**Kick-off: uncrewed cargo boat with its road trailer**

A regional supply service takes freight to northern coastal settlements that no road reaches. It wants a small cargo boat that runs without a crew, by itself or under radio control, and a trailer that brings it to the slip. Two people with hand tools will launch, load and look after it. We will build ten a year. We are a small welding shop that works from sheet, bar and tube. We have no moulds, and our press brake cannot close round a deep, narrow U.

**Afloat**
- Cargo: 1,000 kg, put aboard at the quay and lashed. The largest box is 1,200 x 800 x 400 mm.
- Laden: 6 knots, with at least 0.25 m from water to deck. Empty: 15 knots.
- 2.5 hours at full power before it must return to base.
- Salt spray and frost are normal.
- Lying laden, the boat must show its remote operator the water from 5 m ahead of the bow.
- A person on board or the remote operator can stop it, even when its computer has failed.
- Swamped, and without cargo, it still floats.
- A 100 kg person may stand anywhere on deck or covers. One person opens any cover with no more than 200 N.
- Energy store and electrics follow the ISO small-craft standards.

**On the road**
- The trailer carries the boat empty. Together they weigh no more than 1,000 kg, with no more than 75 kg on the ball.
- The vehicles have a 50 mm ball and a seven-pole 12 V socket. The coupling sits 395 to 465 mm above the road (UN R55), and brakes follow UN R13.
- Ready to tow, the rig is at most 7.5 m long, 2.3 m wide and 2.7 m high.
- It is left at unattended slips. Nobody should be able to hitch it up and drive off without tools.

---

## What one tonne asks of the hull

I budget 830 kg for the rig: 640 kg of boat with fuel and 190 kg of trailer. A piece-by-piece estimate comes nearer 910 kg, with about 670 kg of boat, so I size for that. Laden, the boat displaces 1,670 kg.

A V-hull 5.1 m long and 1.9 m wide, immersed 0.40 m, has about 0.45 m² of midship section. 0.45 m² x 4.8 m x 0.75 = 1.62 m³, or 1.66 t of sea water. As the 0.75 is an estimate, the launch has to confirm this draught. The deck is 0.75 m above the keel, so about 0.35 m stays dry amidships.

## Four choices

| Question | Chosen | Rejected, and why |
|---|---|---|
| Hull | welded aluminium, hard chine | 3 mm steel weighs 23.6 kg/m² against 10.7 for 4 mm aluminium, which takes the rig past 1,000 kg; glass fibre needs a mould |
| Drive | 37 kW petrol outboard | battery drive: 37 kW x 2.5 h = 92 kWh, about 600 kg of battery packs |
| Main hatch | two side-hinged leaves | one lid stands 1.4 m high in the wind, and its beams span twice as far |
| Trailer support | keel rollers and two bunks | bunks alone add friction for the hand winch |

## A hold that keeps the stern up

The outboard's well is open at the transom, so cargo must lie forward. The hold ends at a sill on the midship frame, and eight lashing eyes centre the load 1.28 m ahead of the trailer axle. Water then stands an estimated 40 mm below the well floor.

The usable hatch opening is 1,360 x 1,535 mm. From the floor to the deepest cover girder is 462 mm, so the 400 mm box fits. With 1,000 kg on 1,200 x 800 mm, the 12 mm plywood spans 360 mm between bearers: 10.2 kPa x 0.36²/8 gives 7 MPa.

## Bottom and frames

The bottom is 4 mm plate over frames up to 545 mm apart. I take 20 kPa of slamming at 20 knots. Between frames alone the plate would see over 150 MPa. Stringers aft and webs forward cut the widest strip of nearly flat plate to about 350 mm: 0.02 x 350²/(2 x 4²) = 77 MPa. That is near what this alloy keeps beside a weld, 65 to 80 MPa, so 20 knots is the ceiling at best. The 20 kPa is assumed: the pressure has to be worked out to ISO 12215-5, and narrower strips or thicker plate may follow.

Every plate curves about parallel straight lines, so plain rolls form it. Fourteen foam blocks total 381 l and lift about 390 kg, against an estimated 340 kg of swamped weight.

## Covers that people stand on

The port leaf has a 40 x 60 x 3 girder: 981 N x 2.06 m/4 over 9.1 cm³ is 55 MPa, against about 65 beside a weld. The starboard leaf carries a ridge over the seam. It is the heavier one: 22 kg x 9.81 x 0.44 m / 0.63 m is about 150 N on its pull. Edge girders spread the beam ends along the hinged side. A cross seal on the aft bulkhead props both leaves and shuts the machinery bay off from the hold.

## Engine, helm and levers

| Axis | Needs | Has |
|---|---|---|
| Steering | 360 N m / (0.177 m x cos 35°) = 2,480 N; about 2,700 N with the link's friction | 3,000 N screw actuator with brake |
| Tilt | at most 105 kg x 9.81 x 0.35 m = 360 N m | 600 N m ram |
| Propeller | 37 kW at 2,700 rpm | 130 N m |
| Throttle | 80 N | 200 N actuator |
| Shift | 200 N | 200 N, 300 N peak |

The steering needs 2 x 177 x sin 35° = 203 mm of travel, and the actuator has 204. A 16 mm rod through the tilt tube and two milled arms carry its shaft. The propeller has 254 mm pitch for the laden boat. That is 11.4 m/s, or 22 knots before slip.

## Petrol, power and the stop

A 50 l tank, two 75 Ah batteries and the controls share a closed bay. Its electrics are bought ignition protected or sit in a sealed box. A blower draws from the bilge, and both vents climb a pipe 115 mm above the deck under a hood.

The stop has two channels, each with its own button contact, radio contact and relay. Either relay stops the engine and opens the steering supply. The control box has a heater against frost and dew.

Engine leads, fuel hose and control cables hang in loops in the well, with slack for full lock and tilt. The push-pull cables bend no tighter than 120 mm.

An arch holds the aerials and, 0.98 m above the deck, the camera. Its lowest clear line of sight runs 12° down over the bow.

## A trailer that takes tools to hitch up

At over 750 kg the trailer needs brakes: a 1,000 kg braked axle and an overrun coupling. The coupling is held by two M12 bolts. Parked, it is bolted to a rest on the starboard rail, and the drawbar end is bare.

The drawbar is 50 x 90 x 4 box. With an estimated 54 kg on the ball, 54 x 9.81 x 2.205 m / 23.4 cm³ = 50 MPa, and 150 at 3 g, against 235. At 75 kg a 3 g bump gives 3 x 75 x 9.81 x 2.205 m / 23.4 cm³ = 208 MPa. A 3 mm wall would save about 8 kg, but with 18.5 cm³ it would see 263 MPa there, past yield. Fatigue at the welded rail sockets is still to be calculated. The boat's place on the bunks still matters, as it sets the load on the ball.

## Pieces, materials and processes

| Family | Material | Process, and what it asks |
|---|---|---|
| Hull plates, frames, deck, arch, leaves | aluminium 5052-H32 | laser cut; rolled or folded, with no double curves |
| Stringers, bearers, girders, vent pipes | aluminium 6063-T6 | sawn and drilled |
| Gunwales, coamings | aluminium 6063-T6 | tube and flat bar, bent |
| Cargo floor, engine pad | plywood | routed, sealed |
| Steering arms; support rod | aluminium 6061-T6; stainless steel 420 | milled; turned |
| Steering link | stainless steel 316 | laser cut, welded, then reamed in line |
| Trailer frame | mild steel S235 | sawn, bent, laser cut, welded, galvanised; closed boxes need zinc holes |
| Bunks | pine | sawn, painted |

Bought: outboard, actuators, tank, batteries, pumps, latches, stays, axle, wheels, coupling, winch and jockey wheel.

## Building and service

1. Keel bar, bottoms, frames and stringers; then transom, chines and sides; then well, bay floor and deck.
2. Test for leaks and paint.
3. Foam, cargo floor, tank, batteries and controls go in through the hatches.
4. Outboard, arch and covers.
5. Trailer: weld, galvanise, add running gear, winch the boat on.

A port in the well floor reaches the aft pump and the lower engine nuts. Two plugs drain hold and bay ashore.

## Check against the brief

| Target | Verdict |
|---|---|
| 1,000 kg; freeboard 0.25 m | to be tested; estimate 0.29 m at the bow, but the transom notch is only 0.18 m above water; the buyer must say whether the 0.25 m applies there |
| Box 1,200 x 800 x 400 | met, 462 mm of height |
| 6 knots laden, 15 empty | to be tested |
| 2.5 h at full power | to be tested; at about 16 l/h, 3.1 h |
| Water seen from 5 m | line of sight met, about 2 m at rest; the picture is to be tested |
| Stop without the computer | to be tested; button and radio contacts break the relays' coils directly |
| Floats swamped | to be tested; not with cargo lashed in |
| 100 kg person | to be tested; the edge girders are the worst place, and their stress needs a sum first |
| Cover 200 N | met when dry, about 150 N; to be tested with frost on the seals |
| Frost, spray, ISO standards | to be tested |
| 1,000 kg; 75 kg on ball | to be weighed; about 910 and 54 kg |
| 7.5 x 2.3 x 2.7 m | met: 6.84 m long with the engine tilted up (6.43 m with it down), 2.01 m wide, 2.42 m high |
| Ball, socket, height | met, 440 mm |
| UN R13 brakes | missed when parked, with no hand brake while the coupling is off; braking on the road to be tested |
| No towing without tools | met while the coupling is on its rest |
| Runs alone or by radio; two people launch, load and look after it | to be tested |
| Ten a year, no moulds, no deep narrow U | no made part needs a mould, and the bow stop's collar is bent as two halves; the hours per boat are not worked out |

Still open before release:
- With the coupling on its rest there is no hand brake, so the wheels must be chocked. Chocks alone are too little on a slip: the drawbar needs a sprung hand-brake lever of its own, because auto-reverse brakes slacken as the wheels roll back, and its hold on the slope has to be tested.
- Cargo lashed too far aft floods the well. The aft limit for its centre must be calculated, and the floor needs a stop that keeps it ahead of that limit.
- The autopilot must hold the empty boat to 20 knots, also under radio control. The model has no such limit yet.
- The controller stops the tilt at 50°, by the angle that the outboard reports. It must also refuse to raise the engine without that reading, which is not in the model yet. The 50° limit leaves a hand more than 100 mm between cowl and cross rail, even at full lock. At the ram's own stop, 66°, only about 10 mm is left, so if the limit fails, the cowl can still crush a hand. The ram needs a mechanical stop at 50°.
- At 50° the blade tips hang 0.14 m below the transom notch. Laden, the water lies an estimated 0.18 m below it, so they clear it by about 0.04 m. Whether they clear it with the boat empty has to be tested.
- The shift actuator works at its full rating. The outboard's shift force must be measured; above 200 N, a stronger actuator is needed.

The model that follows does not have this hand brake yet: the lever's mount on the drawbar and its spring's pull on the brake rod have to be worked out. The trailer cannot be released before it has one.

design.py (build123d, millimetres) builds the pieces and their assembly, and ends with product, the parts list, where each made piece names the folder of its shop programs. Its other words: bodies: what moves as one, the first standing still; joins: how the copies of a body hold; joints: a tree, each at 0 in the pose drawn; stops: copies that meet at the end of a range; loops: pins that close a linkage; couples: gears, screws, belts and cables; followers: pushed along until they touch; cables: drawn only; order: each copy with the way it comes from, and how far; show: about six seconds of the product at work; along: threaded on before the wire is fixed; carries: the load of its use; yearly: how many are made in a year; spec: the ratings, loads, sizes and flows of such a product; drives: what moves each axis; tools: tool points with their payload; unit: two parts of one bought reducer or screw. Part 1 of 6:

FILE: design.py
"""Uncrewed cargo boat of welded aluminium, 5.1 m long, for 1,000 kg, on its road trailer. x to port, y aft, z up; the origin is under the axle."""

import math
from functools import cache
from typing import NamedTuple

from build123d import *


sin, cos, tan = (lambda angle, f=f: f(math.radians(angle)) for f in (math.sin, math.cos, math.tan))
X, Y, Z = Vector(1, 0, 0), Vector(0, 1, 0), Vector(0, 0, 1)
SIDES = (1, -1)  # port, starboard


class Bar(NamedTuple):
    """A sawn length of stock along Z. start, end: (mitre, bevel). holes: (at, along, diameter, depth)."""

    kind: str
    w: float
    h: float
    wall: float
    length: float
    start: tuple = (0, 0)
    end: tuple = (0, 0)
    holes: tuple = ()


# ---------------------------------------------------------------- Hull lines, to the inside of the plates
SEAM, TIGHT_SEAM = 0.15, 0.05  # root gap of a weld, and of one where a square edge meets a plate at a slant
KEEL_Z, DEADRISE, BOTTOM_T = 590, 17, 4
BOTTOM_ROLL_Y, BOTTOM_SWEEP, BOTTOM_ROLLS = -1640, 50, [(4800, 7), (1000, 28), (700, 30)]  # rolls: (radius, angle)
CHINE_Z, CHINE_T, CHINE_LAP, SPRAY_RAIL = 830, 4, 0.5, 15
CHINE_ROLL_Y, CHINE_ROLLS = -420, [(12000, 9.5), (7600, -6)]
SIDE_X, SIDE_T, FLARE, BUTT_Y = 913, 3, 8, -1630  # each side is two plates, butt welded
SIDE_ROLL_Y, SIDE_SWEEP, SIDE_ROLLS = -1810, 50, [(1200, 34), (2300, 22), (140, 18)]
DECK_Z, DECK_T, DECK_ROLL_Y, DROOP, DROOP_R = 1340, 3, -3180, 4, 1500
SHEER_X, SHEER_ROLL_Y, SHEER_ROLLS, NOSE_FLAT = 917.5, -1850, [(2340, 26), (2640, 6), (2200, 17)], 64
STERN_Y, STERN_LIP, RAKE, TRANSOM_T = 1400, 20, 12, 5
UNDER_DECK = DECK_Z - DECK_T - SEAM
KEEL_T, KEEL_FOOT, KEEL_TOP, STEM_Z = 8, 570, 650, 1104
KEEL_EDGE = [(-2560, KEEL_FOOT, 2000), (-3090, 735, 1200), (-3380, 908, 300), (-3476, STEM_Z, 0)]  # y, z, radius
KEEL_BACK = [(-2450, KEEL_TOP), (-3000, 780), (-3280, 930), (-3400, STEM_Z)]  # inner edge
STEM_EDGE = [(-3494, 1140), (-3676, 1288)]

# ---------------------------------------------------------------- Structure
FRAME_T, FRAME_WEB, FRAME_PITCH, AFT_BULKHEAD_Y = 4, 60, 545, 80
FORE_BULKHEAD_Y, BOW_FRAME_Y, BEAM_FRAME_Y, SHOULDER_FRAME_Y, HOLD_FRAME_Y, MIDSHIP_FRAME_Y = (AFT_BULKHEAD_Y - k * FRAME_PITCH for k in range(6, 0, -1))
BAY_FRAME_Y, STERN_FRAME_Y = 485, 890
FLOOR_Z, FLOOR_X, FLOOR_T, BAY_FLOOR_T = 850, 645, 12, 4
SILL_Z = 950  # the hold ends at a sill on the midship frame: the cargo lies forward, and keeps the motor well above the sea
CONDUIT_X, CONDUIT_Z, CONDUIT_D = 60, 770, 50
STRINGER_AT, STRAKE_AT, STRAKE_Y = (270, 520), (200, 420), -950  # up the bottom from the keel
WEB_X = [up * cos(DEADRISE) for up in STRINGER_AT]  # where the bottom curves, webs between the frames carry the stringers on
FOREFOOT_WEB_X = 160
WEB_LIMBER_R = 20
STRINGER_SECTION, STRINGER_LIMBER_D, STRINGER_LIMBER_UP, STRINGER_LIMBER_AHEAD = (50, 30, 3), 16, 10, 100  # ahead of each frame, water crosses a stringer through both legs
stringer_limbers = lambda start, *frames: tuple(((STRINGER_SECTION[0] / 2, STRINGER_SECTION[1] - STRINGER_LIMBER_UP, y - STRINGER_LIMBER_AHEAD - start - FRAME_T), -X, STRINGER_LIMBER_D, STRINGER_SECTION[0] + 8) for y in frames)
HOLD_STRINGER = Bar("channel", *STRINGER_SECTION, 2 * FRAME_PITCH - FRAME_T, holes=stringer_limbers(HOLD_FRAME_Y, MIDSHIP_FRAME_Y, AFT_BULKHEAD_Y))
BAY_STRINGER = Bar("channel", *STRINGER_SECTION, 1160, holes=stringer_limbers(AFT_BULKHEAD_Y, BAY_FRAME_Y, STERN_FRAME_Y))
STRAKE = Bar("angle", 30, 30, 3, 2150, start=(-55, -55))
BEARER_X, BEARER_FROM = (200, 560), (-2670, -1800)
FLOOR_SCREWS = {"aft": [(x, y) for x in BEARER_X for y in (-1440, -940, -560)], "fore": [(BEARER_X[0], y) for y in (-1620, -2040, -2480)]}
INNER_BEARER, OUTER_BEARER = (Bar("box", 40, 30, 2, MIDSHIP_FRAME_Y - y0, holes=tuple(((0, 15, MIDSHIP_FRAME_Y - y), -Y, 3.8, 6) for row in FLOOR_SCREWS.values() for at, y in row if at == x)) for x, y0 in zip(BEARER_X, BEARER_FROM))
INNER_LEDGE, OUTER_LEDGE = (Bar("box", 40, 30, 2, span - INNER_BEARER.w) for span in (2 * BEARER_X[0], BEARER_X[1] - BEARER_X[0]))  # between the bearers, under every end of a floor panel
LEDGE_Y = (BOW_FRAME_Y + FRAME_T + INNER_LEDGE.w / 2, SHOULDER_FRAME_Y + FRAME_T + INNER_LEDGE.w / 2, MIDSHIP_FRAME_Y - INNER_LEDGE.w / 2)
FORE_FLOOR_X, FLOOR_GAP = (225, 590), 2
LASHING_X, LASHING_Y = 670, (SHOULDER_FRAME_Y + 50, HOLD_FRAME_Y + 50, MIDSHIP_FRAME_Y - 50)  # inboard of the foam, each eye beside a frame
FORE_EYE_AT = (450, BEAM_FRAME_Y + 50)  # its rail lies under the floor's edge
CARGO_Y = (FORE_EYE_AT[1] + LASHING_Y[-1]) / 2
LASHING_RAIL = Bar("rect", 40, 20, 0, 2 * FRAME_PITCH - FRAME_T, holes=tuple(((0, 10, y - SHOULDER_FRAME_Y - FRAME_T), -Y, 12, 20) for y in LASHING_Y))  # tapped M12
FORE_RAIL = Bar(*LASHING_RAIL[:4], FRAME_PITCH - FRAME_T, holes=(((0, 10, FORE_EYE_AT[1] - BEAM_FRAME_Y - FRAME_T), -Y, 12, 20),))
BULKHEAD_BEAM = Bar("box", 40, 40, 3, 1396)
BULKHEAD_POST, BULKHEAD_POST_X = Bar("box", 40, 40, 2, UNDER_DECK - BULKHEAD_BEAM.h - FLOOR_Z - BAY_FLOOR_T), (135, 405)
# 380 l of closed-cell polyurethane, proof against petrol, and the forepeak float the swamped boat, which weighs 340 kg under water.
FOAM_LENGTH, SHORT_FOAM = FRAME_PITCH - 25, 380
BILGE_FOAM_LENGTH = FOAM_LENGTH - OUTER_LEDGE.w
SIDE_FOAM, BAY_FOAM, QUARTER_FOAM = ([(x, low), *((SIDE_X - (DECK_Z - z) * tan(FLARE), z) for z in (low, high)), (x, high)] for x, low, high in ((700, 855, 1310), (700, 910, 1290), (660, 855, 1150)))
BILGE_FOAM = [*((x, KEEL_Z + x * tan(DEADRISE) + HOLD_STRINGER.h / cos(DEADRISE)) for x in (224, 536)), (536, 845), (224, 845)]  # it lies on the stringers
WELL_X, WELL_Z, WELL_T, WELL_GLAND_Z, WELL_GLAND_Y = 400, 960, 3, 1260, (950, 1000, 1050, 1100)
TRANSOM_HEIGHT, KNEE_X = 510, 160  # for a long leg
ENGINE_HOLES = [(s * 327 / 2, 51) for s in SIDES] + [(s * 251 / 2, 51 + 203) for s in SIDES]  # the standard outboard pattern: across, down from the transom's top
PAD_W, PAD_H, PAD_T, BACKING_T, ENGINE_PLATE = 410, 120, 21, 10, (420, 380, 10)  # plywood sealed in epoxy and a backing plate inside the transom, a plate outside
DRAIN_AT, ANODE_AT, SCUPPER_AT, SCUPPER_D, TRANSOM_EYE_AT = (26, 488), (480, 250), (340, 122), 24, (640, 190)  # across, down
HOLD_DRAIN_Z, LIMBER_D, LIMBER_Z, LIMBER_Y = 620, 20, 604, (-100, 55, 1030, 1205)  # ashore the hold drains through the bay; water crosses the keel bar beside each pump and plug
PORT_Z, WELL_PORT_Y, PORT_D = 1130, 1110, 150  # inspection ports: to the forepeak, and in the well's floor over the aft pump and the lower engine nuts
PORT_FLANGE_T, PORT_PCD = 6, 170
PORT_SCREWS = [Vector(PORT_PCD / 2, 0).rotate(Axis.Z, a) for a in range(0, 360, 60)]
VENT_D, DUCT_HOLE, EXHAUST_AT = 76, 84, (-400, 790)  # the bay's exhaust duct draws from the bilge
TANK_VENT_AT = (1320, 1200)  # overboard, in the starboard quarter: y, z

# ---------------------------------------------------------------- Deck fittings
RAIL_D, RAIL_WALL = 32, 2
DOUBLER, SKIRT_DOUBLER = (40, 90, 3), (32, 100, 3)  # under cleats, lugs and hinge eyes
DOUBLER_TOP = DECK_Z + DOUBLER[2]
BREAKWATER_Y, BREAKWATER_T, BREAKWATER_R, BREAKWATER_SWEEP, BREAKWATER_LEAN, BREAKWATER_WING, BREAKWATER_H = -3515, 3, 37, 27, 34, 465, (95, 52)
CLEAT_POST, CLEAT_BAR, CLEAT_SPAN = Bar("round", 22, 22, 0, 21), Bar("round", 22, 22, 0, 135), 56
CLEAT_AT = [(652, -2880, -26), (878, 1215, 0)]  # x, y, turn
BOW_EYE_Z, BOW_EYE_OUT, BOW_EYE_R = 1190, 28, (12, 26)
OUTLET, OUTLET_AT = Bar("tube", 20, 20, 2, 50), [(-3134, 1136), (953, 1182)]  # bilge outlets in the port side: y, z
CROSS_RAIL_Y, CROSS_RAIL_X, CROSS_RAIL_H, CROSS_RAIL_T, CROSS_RAIL_DEEP = 845, 876, 146, 3, 36
CROSS_RAIL_WINDOWS = [(-775, -268), (-188, 188), (268, 775)]
ARCH_X, ARCH_TOP, ARCH_T, ARCH_R, ARCH_LEG, ARCH_FLANGE = 908, 2385, 4, 5, 72, 50
ARCH_FOOT, ARCH_BOLT_Z, ARCH_FRONT, ARCH_REAR = 1346, 1372, (345, 812), (1048, 1175)  # y at the foot and at the top
ARCH_BAR_Z, ARCH_HOLE, ARCH_HOLES_Y, ARCH_HEAD, ARCH_HEAD_HOLES_Y = (1572, 1692), 62, (580, 688, 796, 904), 108, (930, 1060)
ARCH_TOP_T, ARCH_TOP_LIP = 3, 48
ARCH_UNITS = {"position": (-250, 1090), "radio": (250, 1090)}  # flat pucks on the top, clear all round
CAMERA_Y, CAMERA_DOWN, CAMERA_SCREW = 850, 64, 14  # it hangs in the top's channel and looks out under the lip, over the bow

# ---------------------------------------------------------------- Covers
COVER_Z, COVER_T, COVER_SKIRT = 1386, 2, 40
LEAF_X, LEAF_GAP, LEAF_Y, LEAF_LENGTH, LEAF_UPSTAND = 720, 4, -690, 2700, 27
FORE_COVER = [(440, -3150), (720, -2090)]  # port corners
COAMING_IN, COAMING_T, COAMING_H, COAMING_R = 38, 4, 30, 40
HATCH_IN = COAMING_IN + COAMING_T / 2  # the deck's edge, flush with the coaming
SEAL, SEAL_BUTT, CENTRE_SEAL_W = 20, 1.5, 24  # free size, which a coaming or an upstand squeezes to 14; squeeze where two seals butt
FORE_SLANT = math.degrees(math.atan2(FORE_COVER[1][0] - FORE_COVER[0][0], FORE_COVER[1][1] - FORE_COVER[0][1]))
COVER_FRAME_W, BLUNT, SHARP = 20, 45 - FORE_SLANT / 2, 45 + FORE_SLANT / 2
FRONT_EDGE = Bar("box", COVER_FRAME_W, COVER_SKIRT, 2, 2 * FORE_COVER[0][0] - COVER_FRAME_W * tan(BLUNT), (-BLUNT, 0), (BLUNT, 0))
REAR_EDGE = Bar("box", COVER_FRAME_W, COVER_SKIRT, 2, 2 * FORE_COVER[1][0] - COVER_FRAME_W * tan(SHARP), (-SHARP, 0), (SHARP, 0))
SIDE_EDGE = Bar("box", COVER_FRAME_W, COVER_SKIRT, 2, math.dist(*FORE_COVER) - COVER_FRAME_W / 2 * (tan(BLUNT) + tan(SHARP)), (-BLUNT, 0), (SHARP, 0))
fore_x = lambda y, inset: FORE_COVER[0][0] + (y - FORE_COVER[0][1]) * tan(FORE_SLANT) - inset / cos(FORE_SLANT)
COVER_BEAM_Y, LAND_T, LAND_IN, LAND_STRIP = (-2850, -2480), 5, COAMING_IN + SEAL / 2 + 2, 50  # a plate that bears the fore cover's seal carries its beams over the coaming to the edge frame
COVER_BEAMS = COVER_BEAM, LONG_COVER_BEAM = [Bar("box", 40, 30, 2, 2 * fore_x(y, LAND_IN), (-FORE_SLANT, 0), (FORE_SLANT, 0)) for y in COVER_BEAM_Y]
LAND_Z, FORE_COAMING_H = COVER_Z - COVER_T - LAND_T, COAMING_H - LAND_T
LEAF_BEAM = Bar("box", 40, 20, 2, 602)
LEAF_GIRDER, DEEP_GIRDER, BAY_GIRDER = Bar("box", 40, 40, 2, 2060), Bar("box", 40, 60, 3, 2060), Bar("box", 40, 40, 2, 516)  # the port leaf, which has no ridge, takes the deep one
GIRDER_GAP, CROSS_SEAL_Y = SEAL / 2 + 2, AFT_BULKHEAD_Y + FRAME_T / 2  # the girders end beside the seals
EDGE_GIRDER, BAY_EDGE_GIRDER = (Bar("box", 20, 40, 2, length) for length in (2025, 480))  # they carry the beams' ends along a leaf's hinged side
EDGE_GIRDER_X = LEAF_X - COAMING_IN - GIRDER_GAP - EDGE_GIRDER.w / 2
RIDGE = Bar("channel", 60, 42, 3, LEAF_LENGTH - 50, (0, -30), (0, 30))
HINGE_Z, HINGE_OUT, HINGE_T, HINGE_HOLE = 1357, 12, 6, 8.3
HINGE_PLAYS = (3, 0.5, 3) * 2 + (0.5, 3)  # one fork locates each cover, and the others take up what welding draws
LEAF_SWING, FORE_SWING = 95, 100  # the arch is in the way of a leaf that opens further
GIRDER_X, BEAM_PITCH, LEAF_BEAMS, FORE_HINGE_X = 28, 405, range(-3, 4), 345
LEAF_HINGE_X, FORE_HINGE_Y = LEAF_X + SKIRT_DOUBLER[2] + HINGE_OUT, FORE_COVER[0][1] - HINGE_OUT
LATCH_X, FORE_LATCH_X, LATCH_IN, LATCH_D, LATCH_HANDLE = 180, 250, 70, 22, 110
CAM_R, CAM_THROW, CAM_T, CAM_DRAW, CAM_RAMP = 28, 28, 10, 8, 20
CAM_TOP = DECK_Z - DECK_T - COVER_Z
PULL_CUP, PULL_FLANGE, LEAF_PULL_AT, FORE_PULL_Y = (76, 116, 50), (90, 156), (104, 1012), -2230  # flush lifting pulls
PULL_SCREWS = [(a * (PULL_CUP[0] / 2 - 14), b * (PULL_CUP[1] / 2 + 12)) for a in SIDES for b in SIDES]
STAY_PIN, STAY_EYE, STAY_WASHER, FORE_STAY_X = 14, 9.8, 1.6, 380
STAY_BLOCK = Bar("rect", 40, 15, 0, 26, holes=(((0, -7.5, STAY_PIN), Y, 8, 15),))  # tapped M8
LEAF_STAY = (LEAF_HINGE_X - BULKHEAD_POST_X[0], -97), (200, COVER_Z - COVER_T - LEAF_BEAM.h - STAY_PIN - HINGE_Z), LEAF_SWING  # foot and head, each in and up from the cover's hinge
FORE_STAY = (BEAM_FRAME_Y - STAY_PIN - FORE_HINGE_Y, -50), (COVER_BEAM_Y[0] - FORE_HINGE_Y, LAND_Z - COVER_BEAM.h - STAY_PIN - HINGE_Z), FORE_SWING
PADDLE_FROM, PADDLE_TO, PADDLE_Z, PADDLE_D, PADDLE_CLIPS_AT = (764, -2640), (852, -690), 1366, 36, (640, 1640)
BAG_ROWS = [(-3060, 548, 1346, 5, 6), (-3010, 545, 1364, 30, 26), (-2920, 532, 1392, 46, 42), (-2800, 510, 1418, 56, 38), (-2700, 497, 1424, 44, 30), (-2625, 490, 1420, 18, 14)]  # y, x, z, half width, half height

# ---------------------------------------------------------------- Outboard, from its tilt axis
TILT_Y, TILT_Z, TILT_RANGE, STEER_RANGE = 1333, 1146, (-4, 50), (-35, 35)  # the controller stops the tilt where a hand still has 100 between cowl and cross rail
STEER_Y, DRIVE_Y, PROP_Z, PROP_D, GEAR_RATIO = 160, 255, -725, 290, 2
TILT_TUBE, CHEEK_X, FLANGE_T = 300, (78, 104), 14
RAM_FOOT, RAM_HEAD = Vector(0, 20, -365), Vector(0, 95, -55)
PISTON_Z, RAM_STROKE = (44, 64), (-10, 116)  # the piston meets the cylinder's head at 66 degrees of tilt, before the cowl can reach the cross rail
TILLER_Y, TILLER_Z, PAN_FLOOR = -17, 60, 106
COWL_ROWS = [(200, 5, 510, 330, 85), (330, 30, 478, 296, 100), (460, 62, 440, 262, 100), (520, 84, 418, 238, 95), (542, 122, 385, 178, 75)]  # z, front, back, width, radius
LEG_ROWS = [(-470, 200, 400, 64, 30), (-380, 200, 400, 84, 38), (-200, 204, 415, 125, 50), (0, 205, 470, 190, 60), (100, 205, 505, 250, 70)]
PAN_ROWS = [(100, 40, 508, 280, 75), (150, 14, 512, 320, 82), COWL_ROWS[0]]
STRUT_ROWS = [(PROP_Z, 150, 385, 40, 19), (-565, 142, 395, 48, 22), (-470, 138, 400, 64, 30)]
BLADE_ROWS, PROP_PITCH, PROP_Y = [(30, 70, 14), (70, 110, 9), (105, 120, 6), (130, 86, 4), (PROP_D / 2, 20, 2)], 254, 475  # radius, chord, thickness; a 10-inch pitch, for the laden boat
THROTTLE_AT, THROTTLE_SWING, SHIFT_SWING, LEVER, LEVER_Z = (-20, 100), 80, 30, 58, 150
RIGGING = {"throttle": (-70, 150), "shift": (60, 150), "link": (-55, 180), "fuel": (5, 180), "minus": (35, 180), "plus": (65, 180)}  # ways into the pan: x, z

# Steering gear
ARM_LENGTH, ARM_ANGLE, ARM_W, ARM_T, ARM_X = 120, 163, 45, 45, 272
ROD_D, SCREW_D, ROD_THREAD, SEAT_DEPTH, SPIGOT_PLAY = 16, 25, 24, 36, 0.05  # both bars go into their seats at full size, and are solid at the seats' mouths
SPIGOT_L = SEAT_DEPTH + 0.5
ROD_END = ARM_X + SEAT_DEPTH
SCREW_AT = Vector(0, ARM_LENGTH * cos(ARM_ANGLE), ARM_LENGTH * sin(ARM_ANGLE))
SPACER = Bar("tube", 25, 25, 4, ARM_X - TILT_TUBE / 2 - 0.5)
LINK_PIN, LINK_X, LINK_Y, LINK_T, LINK_HOLE, PIVOT_D, STEER_STROKE = Vector(0, -105, 85), 65, (-85, -45), 12, 14, 12, 204
UNF = 9.525  # tiller and pivot bolts are 3/8-24 UNF

# ---------------------------------------------------------------- Machinery bay, whose electrics are all ignition protected (ISO 8846)
BAY_Z, BAY_X, BILGE_OPENING = FLOOR_Z + BAY_FLOOR_T, 690, ((10, 280), (140, 220))  # place, size
TANK, TANK_Y, TANK_STRAP_Y, STRAP_W, STRAP_EAR, STRAP_R = (720, 340, 240), 665, 120, 30, 16, 4  # 54 l inside, for 50 l of petrol
TANK_PAD, TANK_PAD_X = (200, 30, 20), 200  # sponge all round leaves the tank room to swell
TANK_ROOM = [size + 2 * TANK_PAD[2] for size in TANK]
TANK_BEARER = Bar("angle", 30, 60, 3, 620)
TANK_SPIGOTS, SENDER_AT = {"fill": (250, 50, 38, 50), "vent": (0, 50, 16, 40), "feed": (300, -40, 9, 30)}, (-100, 0)  # all on top (ISO 21487): x, y, diameter, length
BATTERY, BATTERY_X, BATTERY_Y, TRAY_T, TRAY_PLAY = (170, 260, 205), 500, 265, 3, 2
POLE_AT, POLE_H, POLE_THREAD, FUSE_TAB, STUD_H = (50, 100), 5, 15, 4, 15
FUSE_STUDS = {1: {"main": 11, "charge": -11}, -1: {"main": -14, "charge": 0, "pumps": 14}}  # across the holders on the start and on the control battery
FUSE_STUD_Y = -48
UNITS = {"relay": ((305, 190), (90, 60, 40)), "contactor": ((305, 330), (70, 60, 60)), "fuses": ((165, 260), (100, 180, 40)), "filter": ((610, 520), (70, 90, 120))}  # place, size
STUDS = {
    "switch": {"start": (-8, 23), "engine": (-23, -8), "control": (8, -23), "loads": (23, 8)},
    "relay": {"start": (30, -15), "control": (-30, -15), "minus": (0, 18)},
    "contactor": {"in": (-22, -15), "out": (22, -15), "coil": (0, 18)},
    "fuses": {"plus": (35, -44), "start": (35, -78), "control": (-35, -78), "relay": (35, -10), "steering": (35, 40), "box": (-35, 75), "aft pump": (-35, 35), "fore pump": (-35, -5), "pumps": (-35, -44), "blower": (20, 75)},
    "filter": {"in": (-20, -25), "out": (20, 25)},
}
ACTUATOR_X, ACTUATOR_Y, ACTUATOR_AXIS, ANCHOR_Y, THROTTLE_STROKE, SHIFT_STROKE = (-570, -645), 420, 32, 840, 75, 30
PUSH_PULL_R, GUIDE_SLEEVE = 120, 110  # least bend of the push-pull cables; their rigid end, 180 from hub to rod at half travel
PUMP_Y, FLOAT_Y = (-20, WELL_PORT_Y), (-280, BILGE_OPENING[0][1])  # pumps at the aft end of the hold and of the bay, where water gathers; high-water switches on the keel bar
SHELF, SHELF_LIP, SHELF_SCREW, PUMP_H, PUMP_OUTLET, FLOAT_H = (110, 72), 30, 44, 98, (52, 50), 60  # outlet: reach, height
SUMP_Z = KEEL_Z + (KEEL_T / 2 + SHELF[1]) * tan(DEADRISE)  # each pump's shelf spans from the keel bar to the starboard bottom
BOX, BOX_AT, BOX_WALL, MOUNT_H = (300, 200, 100), (-225, 260), 4, 8
BOX_EARS = [(a * 125, b * 112) for a in SIDES for b in SIDES]
BOX_POSTS = [(a * 139, b * 89) for a in SIDES for b in SIDES]
BOX_WAYS = {way: (18 * k - 108, (78, 48)[k % 2]) for k, way in enumerate(("throttle", "link", "shift", "steering", "stop", "contactor", "supply", "hold", "bay", "sender", "radio", "camera", "position"))}
BOARD, BOARD_AT, BOARD_HOLES = (160, 130, 1.6), (-52, -15, 12), [*((a * 75, b * 60) for a in SIDES for b in SIDES), (-40, 58), (12, 36), (30, -58)]
TERMINALS = {"throttle": (-58, 55), "shift": (-20, 55), "steering": (0, 55), "stop": (13.5, 55), "contactor": (24, 55), "supply": (39, 55), "bilge": (58, 55), "sender": (74, 42), "link": (-56, -55), "heater": (73, 21), "computer": (73, -15)}
SUPPLY_PEGS = [Vector(TERMINALS["supply"]) + (side * 6.17, 3.18) for side in SIDES]  # Molex Mega-Fit 76829
COMPUTER_AT, MODEM_AT, HEATER_AT = (88, -50), (88, 25), (88, 72)

# On the aft deck, low behind the cross rail, with the filler just ahead of it
DECK_UNITS = {"stop": (-680, 1010), "filler": (TANK_SPIGOTS["fill"][0], TANK_Y + TANK_SPIGOTS["fill"][1]), "switch": (640, 1200), "intake": (490, 1200), "blower": (-490, 1200)}
DECK_HOLES = {"stop": 22.3, "filler": 50.4, "switch": 70.5, "intake": VENT_D + 2 * SEAM, "blower": VENT_D + 2 * SEAM}
SWITCH_BODY, SWITCH_SCREWS = (70, 50), [(a * 37, b * 37) for a in SIDES for b in SIDES]
DECK_SCREWS = [(DECK_UNITS["switch"][0] + x, DECK_UNITS["switch"][1] + y) for x, y in SWITCH_SCREWS]
# Each of the bay's two vents is a dorade box: air comes in under the front wall of a hood and must climb a standpipe, and water runs out again on deck.
PIPE_LIP, PIPE_TAIL, FAN_SCREW, FAN_L = 115, 45, 30, 125  # up and down from the deck
VENT_PIPE = Bar("tube", VENT_D, VENT_D, 3, PIPE_LIP + PIPE_TAIL, holes=tuple(((0, side * VENT_D / 2, PIPE_TAIL - FAN_SCREW), -side * Y, 3.8, 6) for side in SIDES))
HOOD, HOOD_T, HOOD_R, HOOD_INLET, HOOD_DRAIN = (126, 150, 137), 3, 6, 40, 14  # inside: width, length, height
# The tank's vent line rises in a loop inside the cross rail, 115 above the filler, and then falls all the way to its outlet.
VENT_LOOP, LOOP_AT, LOOP_R, LOOP_WALL, LOOP_TAIL = (16, 160, 165), (-580, CROSS_RAIL_Y + 21), 64, 2, 40
LOOP_LEGS = [(LOOP_AT[0] + side * VENT_LOOP[1] / 2, LOOP_AT[1]) for side in SIDES]
ARCH_LEADS = {"radio": (835, 915), "camera": (835, 950), "position": (835, 985)}  # glands at the foot of the port rear leg

# ---------------------------------------------------------------- Trailer; closed sections are open at both ends or have holes that let the zinc out
FRAME_TOP, HITCH_Y, DRAWBAR_SECTION = 455, -4050, (50, 90, 4)
RAIL_X, RAIL_SECTION, RAIL_KNEE_Y, RAIL_SLANT, RAIL_BEND, RAIL_END_Y = 640, (40, 80, 3), -1220, 30, 600, 1290
RAIL_SOCKET, RAIL_SHORT, RAIL_BAND = Bar("box", 50, 90, 4, 200, (90 - RAIL_SLANT, 0)), 60, Bar("box", 60, 100, 4, 30)  # each has 2 of play on what it takes
SLANT_LENGTH = (RAIL_X - DRAWBAR_SECTION[0] / 2) / sin(RAIL_SLANT)
SOCKET_Y, SOCKET_VENT, RAIL_HOLE, RAIL_HOLE_TURN = RAIL_KNEE_Y - SLANT_LENGTH * cos(RAIL_SLANT), 25, 12, 5  # the drawbar is pierced behind the sockets; the rail's hole lies so many degrees into its bend
RAIL_HOLE_Y = -810  # its second hole
CROSS_Y, CROSS_SECTION = (-985, 115, 1180), (40, 60, 3)
BUNK_X, BUNK_Y, BUNK_SCREW, CAP_T, POST_FOOT, POST_BOLT_Z, POST_PITCH = 565, -1150, 35, 5, 362, (380, 470), 30
POST_SECTION, POST_FACES = (50, 30, 4), (-1, -1, 1)  # the channel opens forward or aft
POST_BRACKET = Bar("channel", 60, 30, 4, 126, holes=tuple(((0, 0, z - POST_FOOT), Y, 11, 8) for z in POST_BOLT_Z))
POST_BACK = CROSS_SECTION[0] / 2 + POST_BRACKET.wall
POST_Y = [y + face * (POST_BACK + POST_SECTION[1] / 2) for y, face in zip(CROSS_Y, POST_FACES)]
BUNK = Bar("rect", 90, 40, 0, 2430, holes=tuple(((0, -20, y + s * BUNK_SCREW - BUNK_Y), Y, 3.8, 30) for y in POST_Y for s in SIDES))
BUNK_TOP = KEEL_Z + BUNK_X * tan(DEADRISE) - BOTTOM_T / cos(DEADRISE)
BUNK_POST, OPPOSITE_POST = (Bar("channel", *POST_SECTION, BUNK_TOP - (BUNK.h + CAP_T) / cos(DEADRISE) - POST_FOOT, end=(side * DEADRISE, 0), holes=tuple(((0, 0, POST_BOLT_Z[0] - POST_FOOT + POST_PITCH * k), Y, 11, 8) for k in range(10))) for side in SIDES)
JOCKEY_X, JOCKEY_Y, JOCKEY_BOLT, JOCKEY_TUBE, JOCKEY_CRANK = 80, -3806, 44, (212, 480), 120
JOCKEY_R, JOCKEY_W, JOCKEY_RIM, JOCKEY_TRAIL, JOCKEY_SWIVEL = 215 / 2, 65, 50, 160, 20  # a 215 x 65 tyre on a steel rim; set to level the trailer
JOCKEY_SLEEVE, GUARD_SLEEVE, SLEEVE_PLAY = Bar("tube", 20, 20, 4.5, 50), Bar("tube", 12, 12, 2.5, 30), 0.25  # welded in where a bolt crosses a hollow section
PLUG_AT, LEAD_HOLE, LEAD_HOLES_Y = (112, -3752, 404), 16, (-3890, 30)  # where the lamps' lead goes into the drawbar, and leaves it
COUPLING_BOLT_Y, COUPLING_SLEEVE = (25, 115), Bar("tube", 20, 20, 3.5, DRAWBAR_SECTION[1])  # the coupling's pattern: two upright M12, 90 apart, on a tube 50 wide
COUPLING_HOLES = tuple(((0, 45, y), -Y, COUPLING_SLEEVE.w + SLEEVE_PLAY, 98) for y in COUPLING_BOLT_Y)
DRAWBAR = Bar("box", *DRAWBAR_SECTION, CROSS_Y[1] - 20 - HITCH_Y, holes=(*COUPLING_HOLES, *(((25, 0, JOCKEY_Y + s * JOCKEY_BOLT - HITCH_Y), -X, JOCKEY_SLEEVE.w + SLEEVE_PLAY, 58) for s in SIDES), ((0, -45, LEAD_HOLES_Y[0] - HITCH_Y), Y, LEAD_HOLE, 10), ((-25, 0, LEAD_HOLES_Y[1] - HITCH_Y), X, LEAD_HOLE, 10), ((25, 0, SOCKET_Y - HITCH_Y), -X, SOCKET_VENT, 60)))
INNER_X = RAIL_X - RAIL_SECTION[0] / 2
CROSS_MEMBER, HALF_MEMBER = (Bar("box", *CROSS_SECTION, length, holes=tuple(((0, -30, z), Y, 10, 8) for z in (20, length - 20))) for length in (2 * INNER_X, INNER_X - DRAWBAR.w / 2))
ROLLER_Y, ROLLER_L, ROLLER_WAIST, ROLLER_T = (-2085, CROSS_Y[1], CROSS_Y[2]), 170, 70, 8
ROLLER_Z, ROLLER_SLEEVE = KEEL_FOOT - ROLLER_WAIST / 2, Bar("tube", 20, 20, 3.5, ROLLER_L + 2)
WHEEL_X, WHEEL_R, TYRE_W, RIM_R, WHEEL_PCD, WHEEL_FACE = 900, 280, 165, 182.5, 98, 30  # 165/70 R13 on 4 x 98
AXLE_Y, AXLE_Z, AXLE_BOLT, AXLE_SEAT, U_BOLT = -130, 325, 75, 10, (12, 53, 114)  # U-bolt: rod, between its legs, reach
GUARD, GUARD_X, GUARD_T, GUARD_R, GUARD_LIP = [(345, 255), (345, 425), (235, 595), (140, 640)], (785, 1005), 1.5, 40, 30
GUARD_BOLT_X, GUARD_BOLT_Z, STAY_PLATE = (820, 965), 400, (190, 70, 4)
STAY_X = RAIL_X + RAIL_SECTION[0] / 2 + STAY_PLATE[2]
GUARD_STAY = Bar("box", 30, 30, 2, 335, holes=tuple(((0, 15, x - STAY_X), -Y, GUARD_SLEEVE.w + SLEEVE_PLAY, 36) for x in GUARD_BOLT_X))
LAMP_Y, LAMP_Z, LAMP_BRACKET, LAMP_X, LAMP_SCREW = 1230, 455, (220, 140, 55), 120, 60
TIE_LOOP, TIE_LOOP_R = (8, 56, 36), 10  # rod, width, reach
SADDLE_Y, SADDLE_T, SADDLE_FOOT, CLAMP_PLAY = (-3362, -3115), 4, 342, 0.5  # play a side, for zinc and stock sizes, until the bolts draw the cheeks in
CLAMP_BOLT, CLAMP_HOLE = 5 + 2, 11  # each M10 clamp bolt passes 2 clear under its tube, for the same reason
SADDLE_X = DRAWBAR.w / 2 + CLAMP_PLAY
POST_BASE_Y, SHELF_Z, BRACE_Y, BRACE_LEAN = -3160, 955, -3342, 8
SADDLE_TOP = FRAME_TOP + SADDLE_T
WINCH_POST = Bar("box", 50, 50, 5, (SHELF_Z - 4 - SADDLE_TOP) / sin(45), (45, 0), (45, 0), (((0, -25, 60), Y, 10, 10), ((0, -25, 600), Y, 10, 10)))
BRACE_FOOT = (80, 90, 6)
WINCH_BRACE = Bar("box", 30, 30, 2, ((POST_BASE_Y - BRACE_Y - BRACE_FOOT[2]) * sin(45) - WINCH_POST.w / 2) / cos(45 - BRACE_LEAN), (-BRACE_LEAN, 0), (45 - BRACE_LEAN, 0), holes=(((0, -15, 20), Y, 10, 6),))
WINCH_BOLT_Y, SHELF_Y = (-3735, -3795), -3825
WINCH_SHELF = Bar("channel", 90, 40, 4, 215, holes=tuple(((0, 0, y - SHELF_Y), Y, 11, 9) for y in WINCH_BOLT_Y))
DRUM_AT, CRANK_AT, CRANK_L, CRANK_SET, STRAP_ROLL, HOOK_L = (-3707, 1042), (-3772, 990), 180, 20, 50, 58
BOW_STOP_Z, BOW_STOP_OUT, BOW_STOP_ARM, BOW_STOP_CHEEK = 995, 32, Bar("box", 40, 40, 2, 71), (110, 32, 4)
COLLAR_T, COLLAR_W, COLLAR_BOLT = 4, 44, WINCH_POST.w / 2 + CLAMP_BOLT  # a strap that straddles the post, with its bolt underneath
COLLAR_X = WINCH_POST.w / 2 + CLAMP_PLAY + COLLAR_T
TIE_LOOP_AT, TIE_LOOP_Y, REFLECTOR_AT = 700, (-720, 1255), 835  # along the slant from the knee, y on the straight; the last loop takes the strap from the transom's eye
DRUM_TEETH = 48

# ---------------------------------------------------------------- Overrun coupling and brakes, which a trailer over 750 kg needs (UN R13)
TOWING = False  # True bolts the coupling onto the drawbar and pins the brake rod to its lever; the parked trailer carries it on a rest on the starboard rail
COUPLING_REST, REST_Y, REST_LAP = Bar("box", *DRAWBAR_SECTION, 150, holes=COUPLING_HOLES), -1030, 35
BALL_D, BALL_OUT, BALL_Z = 50, 440, 440  # ISO 1103 ball: ahead of the drawbar, and above the road (UN R55: 430 +- 35)
COUPLING_T, COUPLING_Y, COUPLING_H, DRAW_TUBE_D, DRAW_COLLAR, DRAW_COLLAR_Y, OVERRUN = 5, (-240, 140), 70, 40, (50, 30), -125, 80  # collar: diameter, length
BRAKE_ARMS, BRAKE_LEVER, BRAKE_PIVOT_Y, BRAKE_PIVOT_D, PUSH_BAR = (72, 28), (24, 8), 70, 14, 16  # arms: up to the draw tube, down to the rod; lever: width, thickness
BRAKE_LEAN = math.degrees(math.atan2(OVERRUN / 2, BRAKE_ARMS[0]))
HAND_BRAKE, HAND_BRAKE_SET, HAND_BRAKE_X, BREAKAWAY_ARM = 300, 40, (-30, -24), 90
BREAKAWAY_EYE, BREAKAWAY_EYE_D, SNAP_HOOK = Vector(-25, -227, -30), 20, (5, 20, 50)  # hook: wire, width, length
BRAKE_ROD_X, BRAKE_ROD_Z, BRAKE_ROD_D, BRAKE_ROD_THREAD, BRAKE_ROD_RANGE = -60, 340, 10, 160, (-25, 60)
FORK_PIN, FORK_PIN_HOLE, FORK_CLIP_D = (28, 18, 4), (3.2, 23.5), 2.5  # length, head, its height; hole, under the head
ROD_GUIDE_Y, ROD_GUIDE_T, ROD_GUIDE_HOLE = (-3680, -2700, -1700, -700), 4, 12
ABUTMENT_Y, ABUTMENT_T, BRAKE_CABLE_X, FERRULE_D, FERRULE_L, EQUALISER_T, BALL_NUT_H = -500, 10, 25, 12, (20, 30), 8, 10  # ferrule: thread, body
BRAKE_DRUM, BRAKE_DRUM_WALL, BRAKE_ENTRY = (200, 50), 8, (820, 70)  # bore, width of the shoes; x, y where the cable goes in
LEAD_BIGHT = (-40, -3720, 430)  # the lamps' lead reaches past the ball to the car's socket, and its spare length lies on the drawbar's starboard side

# ---------------------------------------------------------------- Standard parts
BOLT_HEAD = {6: (10, 4), 8: (13, 5.3), 10: (16, 6.4), 12: (18, 7.5)}  # ISO 4017: across flats, height
NUT_HEIGHT = {6: (5.2, 7), 8: (6.8, 9.2), 10: (8.4, 11.4), 12: (10.8, 14.4)}  # ISO 7040: hexagon, overall
GLAND = {16: (19, 23, 7, 10, 22, 5), 20: (25, 27, 8, 13, 26, 6)}  # across flats, height, thread, bore; its nut across flats, thick


# ================================================================ Features
def place(origin, z=Z, x=None):
    return Location(Plane(origin, x, z) if x is not None else Plane(origin, z_dir=z))


def block(x, y, z, r=0, along=Axis.Z, mode=Mode.ADD):
    """A box between the pairs x, y and z, its edges along one axis rounded."""
    solid = Solid.make_box(*(max(p) - min(p) for p in (x, y, z)), Plane((min(x), min(y), min(z))))
    add(solid.fillet(r, solid.edges().filter_by(along)) if r else solid, mode=mode)


def rod(a, b, d, mode=Mode.ADD):
    add(Solid.make_cylinder(d / 2, (Vector(b) - a).length, Plane(a, z_dir=Vector(b) - a)), mode=mode)


def bore(a, b, d):
    rod(a, b, d, Mode.SUBTRACT)


def hexagon(at, way, flats, height):
    plane = Plane(at, z_dir=way)
    add(Solid.extrude(plane * outline([(flats / 2 / cos(30) * cos(a), flats / 2 / cos(30) * sin(a)) for a in range(0, 360, 60)]), plane.z_dir * height))


def turned(points, at=Location(), mode=Mode.ADD):
    """A body of revolution about the Z of a place, from corners (radius, z) or (radius, z, fillet)."""
    add(at * Solid.revolve(Plane.XZ * outline(points), 360, Axis.Z), mode=mode)


def prism(points, plane, depth, mode=Mode.ADD):
    add(Solid.extrude(plane * outline(points), plane.z_dir * depth), mode=mode)


def lofted(rows, wall=0, mode=Mode.ADD):
    """A smooth body through level sections (z, front, back, width, radius)."""
    wires = [Pos(0, 0, z) * outline([(s * (w / 2 - wall), y, r - wall) for s, y in ((1, a + wall), (1, b - wall), (-1, b - wall), (-1, a + wall))]).outer_wire() for z, a, b, w, r in rows]
    add(Solid.make_loft(wires), mode=mode)


def rounded(points, radii):
    """Lines and tangent arcs along an open run of corners."""
    points = [Vector(p) for p in points]
    edges, at = [], points[0]
    for a, b, c, r in zip(points, points[1:], points[2:], radii):
        u, v = (b - a).normalized(), (c - b).normalized()
        reach = r * tan(u.get_angle(v) / 2)
        if (b - u * reach - at).length > 1e-6:
            edges.append(Edge.make_line(at, b - u * reach))
        at = b + v * reach
        if r:
            edges.append(Edge.make_tangent_arc(b - u * reach, u, at))
    return edges + [Edge.make_line(at, points[-1])] * ((points[-1] - at).length > 1e-6)


def outline(corners):
    """A face from corners (x, y) or (x, y, fillet)."""
    points = [Vector(*c[:2]) for c in corners]
    radii = [c[2] if len(c) > 2 else 0 for c in corners]
    middle = (points[0] + points[-1]) / 2
    if 0 in radii:
        k = radii.index(0)
        return Face(Wire(rounded(points[k:] + points[: k + 1], radii[k + 1:] + radii[:k])))
    first, *others, last = rounded([middle, *points, middle], radii)
    return Face(Wire([*others, Edge.make_line(last @ 0, first @ 1)]))


def mirrored(half):
    return [*half, *((-c[0], *c[1:]) for c in reversed(half) if c[0])]


def shifted(points, by, closed=False):
    """The corners of a line that runs parallel, so far to the left."""
    points = [Vector(p) for p in points]
    left = [Z.cross(b - a).normalized() for a, b in zip(points, points[1:] + points[:closed])]
    pairs = zip([left[-1 if closed else 0], *left], left + left[-1:])
    return [p + (a + b) * (by / (1 + a.dot(b))) for p, (a, b) in zip(points, pairs)]


def folded(points, t, r):
    """The section of a sheet that is bent to an inside radius at these corners, its metal on the left."""
    one, two = shifted(points, 0), shifted(points, t)
    left = [(b - a).cross(c - b).Z > 0 for a, b, c in zip(one, one[1:], one[2:])]
    faces = rounded(one, [r + t * turn for turn in left]) + rounded(two, [r + t * (not turn) for turn in left])
    return Face(Wire([*faces, Edge.make_line(one[0], two[0]), Edge.make_line(one[-1], two[-1])]))

def flange(a, b, t, r, height):
    """A square flange on the edge a to b of a plate that lies on XY to its left: up, or down if the height is negative."""
    a, b = Vector(a), Vector(b)
    corner, tip = (r + t, height) if height > 0 else (r, t + height)
    section = folded([(-1, 0), (corner, 0), (corner, tip)], t, r)
    add(Solid.extrude(Plane(a, (b - a).cross(Z), a - b) * section, b - a))


def section_of(kind, w, h, wall):
    with BuildSketch() as sketch:
        if kind in ("round", "tube"):
            Circle(w / 2)
            if wall:
                Circle(w / 2 - wall, mode=Mode.SUBTRACT)
        elif kind == "box":
            RectangleRounded(w, h, 1.5 * wall)
            RectangleRounded(w - 2 * wall, h - 2 * wall, 0.5 * wall, mode=Mode.SUBTRACT)
        elif kind == "channel":
            add(outline(mirrored([(w / 2, 0), (w / 2, h), (w / 2 - wall, h), (w / 2 - wall, wall)])))
        elif kind == "angle":
            Polygon((0, 0), (w, 0), (w, wall), (wall, wall), (wall, h), (0, h), align=None)
        else:
            Rectangle(w, h)
    return sketch.face()


@cache
def sawn(bar):
    with BuildPart() as piece:
        extrude(Pos(0, 0, -200) * section_of(*bar[:4]), bar.length + 400, Z)
        split(bisect_by=Plane((0, 0, 0), z_dir=(-tan(bar.start[0]), -tan(bar.start[1]), 1)))
        split(bisect_by=Plane((0, 0, bar.length), z_dir=(tan(bar.end[0]), tan(bar.end[1]), -1)))
        for at, along, d, depth in bar.holes:
            bore(at, along * depth + at, d)
    return piece.part


def swept(path, section, toward=None):
    start = Plane(path[0] @ 0, toward, path[0] % 0) if toward else Plane(path[0] @ 0, z_dir=path[0] % 0)
    add(Solid.sweep(start * section, Wire(path)))


def staple(size, radius=None):
    """The centre line of a U of rod that stands on XY."""
    d, width, reach = size
    return rounded([(0, -width / 2, 0), (0, -width / 2, reach), (0, width / 2, reach), (0, width / 2, 0)], [radius or 1.6 * d] * 2)


# ================================================================ Hull
class Rolled:
    """A plate surface of flats and rolled arcs whose straight lines are all parallel.
    s runs forward along it from the first arc, w along the straight lines, inset toward the inside."""

    def __init__(self, origin, ruling, inward, rolls, flats=(12, 12)):
        ruling = Vector(ruling).normalized()
        ahead = (ruling * ruling.Y - Y).normalized()
        self.plane = Plane(origin, ahead, ruling * math.copysign(1, ruling.cross(ahead).dot(inward)))
        self.runs, s, at, way = [(-6000, 6000, -6000 + 0j, 1 + 0j, 0)], 0, 0j, 1 + 0j
        for k, (radius, angle) in enumerate(rolls):
            for length, curve in ((radius * math.radians(abs(angle)), math.copysign(1 / radius, angle)), (flats[k] if k < len(rolls) - 1 else 1200, 0)):
                self.runs += [(s, length, at, way, curve)] * (length > 0)
                s += length
                at, way = self.along(s)

    def along(self, s):
        start, _, at, way, curve = next(r for r in reversed(self.runs) if r[0] <= s)
        turn = complex(math.cos(curve * (s - start)), math.sin(curve * (s - start)))
        return at + way * ((turn - 1) / (1j * curve) if curve else s - start), way * turn

    def at(self, s, w=0, inset=0):
        at, way = self.along(s)
        at += 1j * way * inset
        return self.plane.origin + self.plane.x_dir * at.real + self.plane.y_dir * at.imag + self.plane.z_dir * w

    def inset(self, point):
        point = point - self.plane.origin
        point = complex(point.dot(self.plane.x_dir), point.dot(self.plane.y_dir))
        _, _, at, way, curve = next((run for run, after in zip(self.runs, self.runs[1:]) if ((point - after[2]) / after[3]).real <= 0), self.runs[-1])
        local = (point - at) / way
        return 1 / curve - math.copysign(abs(local - 1j / curve), curve) if curve else local.imag

    def meet(self, inset, point, way):
        """Where the line through a point reaches this inset."""
        return point + way * solve(lambda k: self.inset(point + way * k) - inset)

    def inward(self, point):
        return Vector(*(self.inset(point + way * 0.01) - self.inset(point) for way in (X, Y, Z))).normalized()

    def profile(self, inset, w=0):
        ends = [[self.at(s + f * length, w, inset) for f in ((0, 0.5, 1) if curve else (0, 1))] for s, length, _, _, curve in self.runs]
        return [Edge.make_three_point_arc(*p) if len(p) == 3 else Edge.make_line(*p) for p in ends]

    def sheet(self, inset, to):
        one, two = self.profile(inset, -4500), self.profile(to, -4500)
        ends = Edge.make_line(one[0] @ 0, two[0] @ 0), Edge.make_line(one[-1] @ 1, two[-1] @ 1)
        return Solid.extrude(Face(Wire([*one, *two, *ends])), self.plane.z_dir * 9000)

    def edge(self, clear, inset, spans, w=0):
        """The cut, square to the plate, along which its face at this inset has clear(point) = 0. spans: s, step, s, step ... s."""
        stations = [s for a, step, b in zip(spans[::2], spans[1::2], spans[2::2]) for s in range(a, b, step)] + [spans[-1]]
        places = [(s, w := solve(lambda w: clear(self.at(s, w, inset)), w)) for s in stations]
        return Face.make_surface_from_curves(*(Edge.make_spline([self.at(s, w, inset + d) for s, w in places], parameters=stations) for d in (-7, 7)))


def solve(f, k=0):
    for _ in range(8):
        k -= f(k) / (f(k + 0.1) - f(k)) * 0.1
    return k


SIDE = Rolled((SIDE_X, SIDE_ROLL_Y, DECK_Z), (-tan(FLARE), tan(SIDE_SWEEP), -1), -X, SIDE_ROLLS)
BOTTOM = Rolled((0, BOTTOM_ROLL_Y, KEEL_Z), (cos(DEADRISE), tan(BOTTOM_SWEEP), sin(DEADRISE)), Z, BOTTOM_ROLLS)
CHINE = Rolled((0, CHINE_ROLL_Y, CHINE_Z), X, Z, CHINE_ROLLS)
DECK = Rolled((0, DECK_ROLL_Y, DECK_Z), X, Z, [(DROOP_R, -DROOP)])
SHEER = Rolled((SHEER_X, SHEER_ROLL_Y, 0), Z, -X, SHEER_ROLLS, (0, 0))
NOSE_TURN = 90 - sum(angle for _, angle in SHEER_ROLLS)
SHEER = Rolled((SHEER_X, SHEER_ROLL_Y, 0), Z, -X, [*SHEER_ROLLS, (SHEER.at(SHEER.runs[-1][0] + NOSE_FLAT).X / sin(NOSE_TURN), NOSE_TURN)], (0, 0, NOSE_FLAT))
transom_y = lambda z, inside=0: STERN_Y + (z - DECK_Z) * tan(RAKE) - inside / cos(RAKE)
NOTCH_Z = KEEL_Z - BOTTOM_T + TRANSOM_HEIGHT
TRANSOM = Plane((0, transom_y(NOTCH_Z), NOTCH_Z), X, (0, cos(RAKE), -sin(RAKE)))  # outer face; its y runs down from the notch
on_bottom = lambda side, up, y, inset=0: Vector(side * (up * cos(DEADRISE) - inset * sin(DEADRISE)), y, KEEL_Z + up * sin(DEADRISE) + inset * cos(DEADRISE))
bottom_normal = lambda side: Vector(-side * sin(DEADRISE), 0, cos(DEADRISE))
hand = lambda side, v: Vector(side * v.X, v.Y, v.Z)
off_keel = lambda point: point.X - KEEL_T / 2 - SEAM
OUTLETS = [place(at := SIDE.meet(-SIDE_T, Vector(600, y, z), X), SIDE.inward(at)) * Pos(0, 0, -6) for y, z in OUTLET_AT]
TANK_VENT = place(at := hand(-1, SIDE.meet(-SIDE_T, Vector(600, *TANK_VENT_AT), X)), -hand(-1, SIDE.inward(hand(-1, at))), Y)


def plating(surface, faces, lip, cuts, inside):
    """A rolled plate that reaches past the transom by a lip, trimmed square along the cuts."""
    aft, square = TRANSOM.offset(lip), surface.plane.y_dir
    foot = surface.plane.origin + Y * ((aft.origin - surface.plane.origin).dot(aft.z_dir) / aft.z_dir.Y)
    plate = surface.sheet(*faces).split(Plane(foot, z_dir=square * aft.z_dir.dot(square) - aft.z_dir))
    for cut in cuts:
        plate = min(plate.split(cut, Keep.ALL), key=lambda part: part.distance_to(inside))
    return plate


def other_hand(part):
    with BuildPart() as piece:
        add(part.mirror(Plane.YZ))
    return piece.part


@cache
def make_port_bottom():
    keel = BOTTOM.edge(off_keel, 0, (-6000, 400, -400, 40, 1000, 20, 2700))
    chine = BOTTOM.edge(lambda p: CHINE.inset(p) + SEAM, 0, (-2600, 200, -1600, 40, 1000, 20, 1700))
    with BuildPart() as plate:
        add(plating(BOTTOM, (0, -BOTTOM_T), 10, [keel, chine], on_bottom(1, 300, 0)))
    return plate.part


def make_starboard_bottom():
    return other_hand(make_port_bottom())


@cache
def make_port_chine():
    """The flat between bottom and side; it stands out as a spray rail."""
    w = SIDE_X * CHINE.plane.z_dir.X
    outer = CHINE.edge(lambda p: SIDE.inset(p) + SIDE_T + SPRAY_RAIL, 0, (-2000, 200, 400, 40, 2960, 6, 3080), w)
    inner = CHINE.edge(lambda p: BOTTOM.inset(p) - CHINE_LAP, 0, (-2000, 200, -200, 40, 3120), w)
    with BuildPart() as strip:
        add(plating(CHINE, (0, CHINE_T), 10, [Plane.YZ.offset(KEEL_T / 2 + SEAM), outer, inner], (800, 0, CHINE_Z)))
    return strip.part


def make_starboard_chine():
    return other_hand(make_port_chine())


@cache
def side_blank(fore):
    """The side plate ahead of the butt, or the quarter behind it."""
    bow = (40, 1560, 8, 1704, 100, 2904)
    sheer = SIDE.edge(lambda p: DECK.inset(p) + DECK_T + SEAM, 0, (-6000, 400, -400, *bow))
    chine = SIDE.edge(lambda p: CHINE.inset(p) - CHINE_T - SEAM, -SIDE_T, (-2600, 200, -1600, *bow))
    butt = SIDE.edge(lambda p: p.Y - BUTT_Y + SEAM * fore, 0, (-400, 20, 600))
    stem = SIDE.edge(off_keel, 0, (1560, 4, 1720))
    return plating(SIDE, (0, -SIDE_T), STERN_LIP - 1, [sheer, chine, stem, butt], (SIDE_X, BUTT_Y - 500 if fore else 0, 1100))


def port_plate(fore, outlet):
    with BuildPart() as plate:
        add(side_blank(fore))
        bore(outlet.position, (outlet * Pos(0, 0, 20)).position, OUTLET.w + 2 * SEAM)
    return plate.part


def make_port_side():
    return port_plate(True, OUTLETS[0])


def make_port_quarter():
    return port_plate(False, OUTLETS[1])


def make_starboard_side():
    return other_hand(side_blank(True))


def make_starboard_quarter():
    with BuildPart() as plate:
        add(other_hand(side_blank(False)))
        bore(*((TANK_VENT * Pos(0, 0, z)).position for z in (1, -SIDE_T - 1)), 20.2)
    return plate.part


def make_keel_bar():
    with BuildPart() as bar:
        with BuildSketch(Plane.YZ):
            add(outline([(transom_y(KEEL_TOP, -10), KEEL_TOP), (transom_y(KEEL_FOOT, -10), KEEL_FOOT, 5), *KEEL_EDGE, *KEEL_BACK[::-1]]))
            with Locations(*[(y, LIMBER_Z) for y in LIMBER_Y]):
                Circle(LIMBER_D / 2, mode=Mode.SUBTRACT)
        extrude(amount=KEEL_T / 2, both=True)
    return bar.part


def make_stem_bar():
    head = [(y, DECK.meet(-DECK_T - SEAM, Vector(0, y, DECK_Z), Z).Z) for y in (STEM_EDGE[1][0], STEM_EDGE[1][0] + 70)]
    with BuildPart() as bar:
        with BuildSketch(Plane.YZ):
            add(outline([KEEL_BACK[-1], KEEL_EDGE[-1], (*STEM_EDGE[0], 60), STEM_EDGE[1], *head]))
        extrude(amount=KEEL_T / 2, both=True)
    return bar.part


def hull_section(y, rake=0):
    """The inside of the hull across a station, notched for keel bar and chine strips. Heights are measured along a raked plate, from the deck."""
    up = Vector(0, sin(rake), cos(rake))
    at = lambda x, z: Vector(x, y + (z - DECK_Z) * tan(rake), z)
    flat = lambda p: Vector(p.X, DECK_Z + (p.Z - DECK_Z) / cos(rake))
    chine = CHINE.meet(0, at(0, CHINE_Z), up).Z
    shelf, top = CHINE.meet(CHINE_T + (TIGHT_SEAM if rake else SEAM), at(0, chine), up).Z, UNDER_DECK - TRANSOM_T * sin(rake)
    under_edge = CHINE.meet(0, at(600, shelf), CHINE.inward(at(600, shelf)))
    notch = BOTTOM.meet(CHINE_LAP, under_edge, X).X - SEAM  # it fits the strip's inner edge, so that one bead seals the corner
    slot = KEEL_T / 2 + SEAM
    keel = SEAM + max(KEEL_TOP, *(z0 + (y - y0) * (z1 - z0) / (y1 - y0) for (y0, z0), (y1, z1) in zip(KEEL_BACK, KEEL_BACK[1:])))
    bottom = [flat(BOTTOM.meet(SEAM if y > FORE_BULKHEAD_Y else TIGHT_SEAM, at(slot + (notch - slot) * k / 12, chine), up)) for k in range(13)]
    side = [flat(SIDE.meet(SEAM if y > SIDE_ROLL_Y else TIGHT_SEAM, at(800, shelf + (top - shelf) * k / 12), X)) for k in range(13)]
    curve = lambda p: Edge.make_line(p[0], p[-1]) if (p[1] - p[0]).get_angle(p[-1] - p[-2]) < 0.01 else Edge.make_spline(p)
    half = [*rounded([flat(at(0, keel)), flat(at(slot, keel)), bottom[0]], [0]), curve(bottom), *rounded([bottom[-1], flat(at(notch, shelf)), side[0]], [0]), curve(side), Edge.make_line(side[-1], (0, side[-1].Y))]
    return Face(Wire(half + [edge.mirror(Plane.YZ) for edge in half]))


def frame_plate(y, *openings, stringers=False, bearers=(), tongue=None):
    """A frame or bulkhead, drawn on XY and FRAME_T thick toward -Z."""
    with BuildPart() as frame:
        with BuildSketch():
            add(hull_section(y))
            if tongue:
                add(tongue)
            for opening in openings:
                add(opening, mode=Mode.SUBTRACT)
            for side in SIDES:
                for up in STRINGER_AT * stringers:
                    with Locations(Location((on_bottom(side, up, 0).X, on_bottom(side, up, 0).Z), side * DEADRISE)):
                        Rectangle(HOLD_STRINGER.w + 2 * SEAM, 2 * (HOLD_STRINGER.h + SEAM), mode=Mode.SUBTRACT)
                for x in bearers:
                    with Locations((side * x, FLOOR_Z)):
                        Rectangle(INNER_BEARER.w + 2 * SEAM, 2 * INNER_BEARER.h, mode=Mode.SUBTRACT)
        extrude(amount=-FRAME_T)
    return frame.part


def holes(d, *places):
    return [Pos(x, y) * Face(Wire.make_circle(d / 2)) for x, y in places]


def both_sides(x, y):
    return [(side * x, y) for side in SIDES]


def ring_frame(y, deck_x=None, sill=None, **notches):
    """A floor with side webs, and knees under the side decks or a beam right across."""
    chine = CHINE.meet(0, Vector(0, y, CHINE_Z), Z).Z
    foot = min(700, BOTTOM.meet(40, Vector(500, y, FLOOR_Z), X).X)
    bilge = [(BOTTOM.meet(FRAME_WEB, Vector(500, y, chine + 40), X).X, chine + 40, 60)] * (chine > FLOOR_Z + 60)
    knee = DECK_Z - FRAME_WEB
    corner = (SIDE.meet(FRAME_WEB, Vector(800, y, sill), X).X, sill, 40) if sill else (foot, FLOOR_Z, 8)
    web = [corner, *bilge, (SIDE.meet(FRAME_WEB, Vector(800, y, knee), X).X, knee, 40)]
    room = outline(mirrored(web + ([(deck_x, knee + 15, 12), (deck_x, DECK_Z)] if deck_x else [])))
    limbers = holes(36, *both_sides(40, BOTTOM.meet(0, Vector(40, y, FLOOR_Z), Z).Z))
    lighter = holes(80, *both_sides(330, 780)) * (y >= SHOULDER_FRAME_Y)
    return frame_plate(y, room, *limbers, *lighter, *holes(CONDUIT_D, *both_sides(CONDUIT_X, CONDUIT_Z)), **notches)


def make_fore_bulkhead():
    return frame_plate(FORE_BULKHEAD_Y, *holes(PORT_D, (0, PORT_Z)), *holes(4.1, *((at.X, PORT_Z + at.Y) for at in PORT_SCREWS)))


def make_bow_frame():
    return ring_frame(BOW_FRAME_Y, 550, bearers=BEARER_X[:1])


def make_beam_frame():
    return ring_frame(BEAM_FRAME_Y, bearers=BEARER_X[:1])


def make_shoulder_frame():
    return ring_frame(SHOULDER_FRAME_Y, 700, bearers=BEARER_X)


def make_hold_frame():
    return ring_frame(HOLD_FRAME_Y, 700, bearers=BEARER_X)


def make_midship_frame():
    return ring_frame(MIDSHIP_FRAME_Y, 700, SILL_Z, stringers=True)


def make_aft_bulkhead():
    """It rises through the hatch as a cross coaming, and shuts the machinery bay off from the hold."""
    x = LEAF_X - HATCH_IN - SEAM
    return frame_plate(AFT_BULKHEAD_Y, *holes(20.2, *both_sides(CONDUIT_X, CONDUIT_Z), (DRAIN_AT[0], HOLD_DRAIN_Z)), tongue=outline(mirrored([(x, DECK_Z - 10), (x, DECK_Z + COAMING_H)])))


def make_bulkhead_beam():
    return sawn(BULKHEAD_BEAM)


def make_bulkhead_post():
    return sawn(BULKHEAD_POST)


def make_bay_frame():
    return ring_frame(BAY_FRAME_Y, 700, stringers=True)
